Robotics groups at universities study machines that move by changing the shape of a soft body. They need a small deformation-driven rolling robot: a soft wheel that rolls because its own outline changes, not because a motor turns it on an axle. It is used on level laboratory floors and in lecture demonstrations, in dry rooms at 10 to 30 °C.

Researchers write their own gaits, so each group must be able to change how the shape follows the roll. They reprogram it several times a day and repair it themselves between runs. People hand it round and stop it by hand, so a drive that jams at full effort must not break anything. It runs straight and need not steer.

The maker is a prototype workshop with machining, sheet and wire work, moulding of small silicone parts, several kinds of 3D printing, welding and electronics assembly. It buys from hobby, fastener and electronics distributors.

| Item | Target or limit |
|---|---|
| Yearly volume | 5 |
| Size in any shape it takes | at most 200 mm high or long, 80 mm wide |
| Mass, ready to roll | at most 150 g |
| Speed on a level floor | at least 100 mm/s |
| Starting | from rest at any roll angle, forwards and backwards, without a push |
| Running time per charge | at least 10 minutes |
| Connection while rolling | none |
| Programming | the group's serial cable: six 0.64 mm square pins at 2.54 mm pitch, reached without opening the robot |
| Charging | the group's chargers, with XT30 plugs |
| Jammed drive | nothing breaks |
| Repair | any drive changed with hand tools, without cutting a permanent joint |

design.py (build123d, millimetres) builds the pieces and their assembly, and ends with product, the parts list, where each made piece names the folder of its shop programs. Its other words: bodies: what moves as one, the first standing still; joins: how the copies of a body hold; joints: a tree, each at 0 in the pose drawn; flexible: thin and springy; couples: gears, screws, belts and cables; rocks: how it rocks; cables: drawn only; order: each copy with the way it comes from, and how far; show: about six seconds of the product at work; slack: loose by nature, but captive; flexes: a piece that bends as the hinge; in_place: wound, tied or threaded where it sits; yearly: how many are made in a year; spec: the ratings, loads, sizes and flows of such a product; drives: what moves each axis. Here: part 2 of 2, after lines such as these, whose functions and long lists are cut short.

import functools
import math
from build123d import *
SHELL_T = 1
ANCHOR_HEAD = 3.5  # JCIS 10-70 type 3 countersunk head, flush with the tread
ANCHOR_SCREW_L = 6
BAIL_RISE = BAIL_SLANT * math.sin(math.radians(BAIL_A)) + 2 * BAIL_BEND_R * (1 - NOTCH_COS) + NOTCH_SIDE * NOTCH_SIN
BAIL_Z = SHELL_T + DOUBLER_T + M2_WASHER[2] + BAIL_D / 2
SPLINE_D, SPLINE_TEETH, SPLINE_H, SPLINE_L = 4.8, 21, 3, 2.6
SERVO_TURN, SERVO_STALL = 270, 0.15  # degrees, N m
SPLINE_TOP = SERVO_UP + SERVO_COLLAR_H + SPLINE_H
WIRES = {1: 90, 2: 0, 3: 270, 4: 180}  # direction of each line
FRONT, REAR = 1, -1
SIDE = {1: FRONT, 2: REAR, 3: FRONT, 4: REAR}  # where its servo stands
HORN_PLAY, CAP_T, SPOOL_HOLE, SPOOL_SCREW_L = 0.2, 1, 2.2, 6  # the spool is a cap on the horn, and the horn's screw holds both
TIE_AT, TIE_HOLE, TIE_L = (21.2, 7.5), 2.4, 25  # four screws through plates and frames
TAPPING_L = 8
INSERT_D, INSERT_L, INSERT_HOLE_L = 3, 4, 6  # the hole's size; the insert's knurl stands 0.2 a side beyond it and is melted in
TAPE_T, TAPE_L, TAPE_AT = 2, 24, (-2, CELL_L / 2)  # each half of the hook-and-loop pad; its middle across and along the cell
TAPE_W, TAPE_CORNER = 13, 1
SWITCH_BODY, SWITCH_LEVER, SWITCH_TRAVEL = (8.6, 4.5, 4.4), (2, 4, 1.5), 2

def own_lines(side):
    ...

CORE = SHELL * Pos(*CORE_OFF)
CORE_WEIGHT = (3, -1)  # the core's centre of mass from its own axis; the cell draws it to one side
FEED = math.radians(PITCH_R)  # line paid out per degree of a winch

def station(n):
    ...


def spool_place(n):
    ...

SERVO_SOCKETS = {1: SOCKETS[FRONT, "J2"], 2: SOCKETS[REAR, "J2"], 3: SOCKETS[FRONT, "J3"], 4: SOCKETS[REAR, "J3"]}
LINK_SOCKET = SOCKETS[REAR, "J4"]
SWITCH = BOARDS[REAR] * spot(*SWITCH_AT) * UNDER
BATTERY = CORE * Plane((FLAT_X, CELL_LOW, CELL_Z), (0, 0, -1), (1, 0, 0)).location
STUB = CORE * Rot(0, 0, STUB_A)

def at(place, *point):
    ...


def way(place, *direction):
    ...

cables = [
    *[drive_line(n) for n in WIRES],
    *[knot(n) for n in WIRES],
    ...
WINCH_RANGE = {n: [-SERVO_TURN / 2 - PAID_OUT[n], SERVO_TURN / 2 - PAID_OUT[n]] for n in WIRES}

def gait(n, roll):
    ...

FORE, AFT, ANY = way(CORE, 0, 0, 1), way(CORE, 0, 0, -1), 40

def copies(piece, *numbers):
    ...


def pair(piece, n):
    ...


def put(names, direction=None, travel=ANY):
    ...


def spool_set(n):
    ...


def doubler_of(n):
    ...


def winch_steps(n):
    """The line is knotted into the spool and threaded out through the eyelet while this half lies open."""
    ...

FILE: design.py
def half_steps(side, frame_copy, board_group, screws):
    return [put([frame_copy]), *[step for n in own_lines(side) for step in winch_steps(n)], put([board_group], FORE * side), put(screws, FORE * side),
            *[put([f"Servo plug-{n}"], way(SERVO_SOCKETS[n], 0, -1, 0)) for n in own_lines(side)]]


def anchor_steps(n):
    inward = way(station(n), 0, 0, 1)
    return [put(pair("Anchor screw", n), -inward, 10), *[put([copy], inward, 10) for copy in doubler_of(n)], put(pair("Anchor washer", n), inward, 10),
            put([f"Anchor bail-{n}"], inward, 10), put(pair("Anchor washer", n + 4), inward, 10), put(pair("Anchor nut", n), inward, 10),
            {"put": [f"End link-{n}"], "in_place": "opened"}]


BLUE = {"material": "PP", "finish": "#2a06d4 plastic", "flexible": True}
NYLON = {"material": "PA12", "finish": "white plastic"}
SPRING_WIRE = {"material": "stainless spring steel 301", "finish": "stainless steel"}
SERVO = f"hobby servo micro 9 g, {SERVO_TURN} deg, plastic gears, potentiometer, 0.15 N m, 5 V 0.7 A"
PH = {"material": "pa66", "finish": "white plastic"}
HEADER_NAME = "right-angle pin strip, 6 poles at 2.54 mm, tinned"
SWITCH_NAME = "slide switch SPDT, 8.6 x 4.4, 2 mm travel, lever 4, right angle"
XT30 = {"bought": "battery connector pair XT30U, 2 poles, keyed, 15 A", "material": "pa66", "finish": "#6a0f18 plastic"}
TAPE = {"bought": f"hook-and-loop tape, self-adhesive, {TAPE_W} wide, {2 * TAPE_T} thick when closed", "material": "pa66", "finish": "black fabric", "grams": 0.2}

product = {
    "name": "Deformation-driven soft rolling robot",
    "yearly": 5,
    "pieces": {
        "Shell band": {"folder": "shell_band", **BLUE},
        "Anchor doubler": {"folder": "anchor_doubler", **BLUE},
        "Anchor bail": {"folder": "anchor_bail", **SPRING_WIRE},
        "End link": {"folder": "end_link", **SPRING_WIRE},
        "Front frame": {"folder": "front_frame", **NYLON},
        "Rear frame": {"folder": "rear_frame", **NYLON},
        "Face plate": {"folder": "face_plate", **NYLON},
        "Rear plate": {"folder": "rear_plate", **NYLON},
        "Spool": {"folder": "spool", **NYLON},
        "Eyelet": {"folder": "eyelet", "material": "acetal (POM)", "finish": "white plastic"},
        "Control board": {"folder": "control_board", "material": "FR4", "finish": "green plastic"},
        "Converter board": {"folder": "converter_board", "material": "FR4", "finish": "green plastic"},
        "Servo case": {"bought": SERVO, "material": "pa6, glass-filled", "finish": "black plastic", "grams": 8.3},
        "Servo output": {"bought": SERVO, "material": "brass", "finish": "brass", "grams": 0.69,
                         "threads": [{"male": False, "d": 2, "pitch": 0.4, "from": [0, 0, SPLINE_TOP], "to": [0, 0, SPLINE_TOP - SPLINE_H - 1]}]},
        "Servo horn": {"bought": SERVO, "material": "pom", "finish": "white plastic", "grams": 0.16},
        "Cell": {"bought": "lithium polymer pouch cell 702030, 3.7 V, 0.25 Ah, 25 C, with 8 A protection board and thermistor", "material": "foil pouch, lithium polymer", "finish": "aluminium", "grams": 7.5},
        "Battery pad": TAPE,
        "Cell loop tape": TAPE,
        "Battery receptacle": {**XT30, "grams": 0.8},
        "Battery plug": {**XT30, "grams": 0.9},
        "Cable tie": {"bought": "cable tie 2.5 x 100, nylon, 80 N", "material": "pa66", "finish": "black plastic", "grams": 0.15, "flexible": True},
        "Header bar": {"bought": HEADER_NAME, "material": "pa6 or pbt, glass-filled", "finish": "black plastic", "grams": 0.12},
        "Header pins": {"bought": HEADER_NAME, "material": "brass, tinned", "finish": "tin", "grams": 0.33},
        "Servo socket": {"bought": "connector pair JST PH, side entry, 3 poles, keyed, 2 A", **PH, "grams": 0.15},
        "Servo plug": {"bought": "connector pair JST PH, side entry, 3 poles, keyed, 2 A", **PH, "grams": 0.15},
        "Link socket": {"bought": "connector pair JST PH, side entry, 5 poles, keyed, 2 A", **PH, "grams": 0.25},
        "Link plug": {"bought": "connector pair JST PH, side entry, 5 poles, keyed, 2 A", **PH, "grams": 0.25},
        "Switch body": {"bought": SWITCH_NAME, "material": "zinc steel", "finish": "zinc steel", "grams": 0.37},
        "Switch lever": {"bought": SWITCH_NAME, "material": "pom", "finish": "black plastic", "grams": 0.04},
        "Anchor screw": {"bought": f"countersunk precision screw JCIS 10-70 type 3 M2x{ANCHOR_SCREW_L}, with nylon locking patch", "material": "stainless steel 304", "finish": "stainless steel", "grams": 0.15,
                         "threads": [{"male": True, "d": 2, "pitch": 0.4, "from": [0, 0, 1 - ANCHOR_HEAD / 2], "to": [0, 0, -ANCHOR_SCREW_L]}]},
        "Anchor washer": {"bought": "ISO7089 M2"},
        "Anchor nut": {"bought": "ISO4032 M2"},
        "Servo screw": {"bought": f"TAPPING 2x{TAPPING_L}"},
        "Board screw": {"bought": f"TAPPING 2x{TAPPING_L}"},
        "Spool washer": {"bought": "ISO7089 M2"},
        "Spool screw, thread lock": {"bought": f"ISO7045 M2x{SPOOL_SCREW_L}"},
        "Tie screw, thread lock": {"bought": f"ISO4762 M2x{TIE_L}"},
        "Insert": {"bought": f"INSERT M2x{INSERT_L}"},
    },
    "bodies": {
        "core": ["Front frame-1"],
        **{f"spool {n}": [f"Servo output-{n}", f"Servo horn-{n}", *spool_set(n)] for n in WIRES},
        **{f"anchor {n}": [*doubler_of(n), f"Anchor bail-{n}", *pair("Anchor screw", n), *pair("Anchor nut", n),
                           *pair("Anchor washer", n), *pair("Anchor washer", n + 4)] for n in WIRES},
        **{f"link {n}": [f"End link-{n}"] for n in WIRES},
        "switch lever": ["Switch lever-1"],
    },
    "joins": [
        ["Header pins-1", "Header bar-1", "press"],
        *[[insert, "Face plate-1", "press"] for insert in copies("Insert", 1, 2, 3, 4)],  # melted in with a hot tip
        *[[f"Eyelet-{n}", "Front frame-1" if SIDE[n] == FRONT else "Rear frame-1", "press"] for n in WIRES],
        *[[part, "Control board-1", "solder"] for part in ("Header pins-1", "Servo socket-1", "Servo socket-3")],
        *[[part, "Converter board-1", "solder"] for part in ("Switch body-1", "Servo socket-2", "Servo socket-4", "Link socket-1")],
        ["Battery pad-1", "Face plate-1", "glue"],  # each half of the tape stays stuck; they part at the hooks
        ["Cell loop tape-1", "Cell-1", "glue"],
        ["Cable tie-1", "Rear frame-1", "tie"],
        ["Cable tie-1", "Battery receptacle-1", "tie"],
    ],
    "joints": [
        *[{"name": f"winch {n}", "type": "hinge", "on": "core", "moves": f"spool {n}", "at": spool_place(n).position, "axis": FORE, "range": WINCH_RANGE[n]} for n in WIRES],
        # No guide: the line hauls the anchor in, with up to 4 N, and the band springs it out again
        *[{"name": f"wire {n}", "type": "slide", "on": "core", "moves": f"anchor {n}", "at": at(station(n), 0, 0, SHELL_T / 2), "axis": way(station(n), 0, 0, -1),
           "range": [FEED * end for end in WINCH_RANGE[n]], "flexes": "Shell band-1"} for n in reversed(WIRES)],
        # Each link hangs loose in its bail's notch, and its taut line keeps it straight.
        *[{"name": f"link {n}", "type": "ball", "on": f"anchor {n}", "moves": f"link {n}", "at": at(station(n), 0, 0, BAIL_Z + BAIL_RISE), "axis": FORE, "slack": True} for n in WIRES],
        {"name": "power switch", "type": "slide", "on": "core", "moves": "switch lever", "at": at(SWITCH, 0, 0, SWITCH_BODY[2] / 2), "axis": way(SWITCH, 1, 0, 0), "range": [0, SWITCH_TRAVEL]},
    ],
    "couples": [{"follows": f"wire {n}", "drive": f"winch {n}", "ratio": FEED, "cable": True} for n in WIRES],
    "drives": [{"joint": f"winch {n}", "by": [f"Servo case-{n}", f"Servo output-{n}"], "rated": 0.05, "peak": SERVO_STALL, "speed": 500} for n in WIRES],
    # It rolls about the core's weight, which rides within 3 mm of this height
    "rocks": {"axis": [0, 1, 0], "centre": at(CORE, *CORE_WEIGHT, 0), "range": [-360, 360]},
    "cables": cables,
    "order": [
        {"group": "control", "steps": [put(["Control board-1"]), put(["Header bar-1", "Header pins-1"], AFT), put(copies("Servo socket", 1, 3), AFT)]},
        {"group": "converter", "steps": [put(["Converter board-1"]), put(["Switch body-1", "Switch lever-1"], FORE), put([*copies("Servo socket", 2, 4), "Link socket-1"], FORE)]},
        {"group": "front half", "steps": half_steps(FRONT, "Front frame-1", "@control", pair("Board screw", 1))},
        {"group": "rear half", "steps": [*half_steps(REAR, "Rear frame-1", "@converter", pair("Board screw", 2)),
                                         put(["Battery receptacle-1"], way(STUB, 1, 0, 0)),  # it already hangs on the converter board's leads
                                         {"put": ["Cable tie-1"], "in_place": "tied"}]},
        {"group": "face", "steps": [put(["Face plate-1"]), put(copies("Insert", 1, 2, 3, 4), AFT), put(["Battery pad-1"], way(BATTERY, 0, 0, 1))]},
        {"group": "battery", "steps": [put(["Cell-1"]), put(["Cell loop tape-1"], way(BATTERY, 0, 0, -1))]},
        {"group": "shell", "steps": [put(["Shell band-1"]), *[step for n in WIRES for step in anchor_steps(n)]]},
        put(["@face"]),
        put(["@front half"], AFT),
        put(["@rear half"], AFT),
        put(["Link plug-1"], way(LINK_SOCKET, 0, -1, 0)),
        put(["Rear plate-1"], AFT),
        put(copies("Tie screw, thread lock", 1, 2, 3, 4), AFT, 60),
        put(["@battery"], way(BATTERY, 0, 0, 1)),
        put(["Battery plug-1"], FORE),
        put(["@shell"], AFT, 80),  # with all winches paid out the lines are tied slack, at their marks; the winches then haul in and are trimmed
    ],
    "show": [{"move": {"rock": roll, **{f"winch {n}": gait(n, roll) for n in WIRES}}, "seconds": 0.25, "steady": True} for roll in range(15, 361, 15)],
    "spec": {"grams": 125, "size": [146, 70, 177], "volts": 3.7, "loads": [{"joint": f"winch {n}", "newton_metres": SERVO_STALL} for n in WIRES]},
}
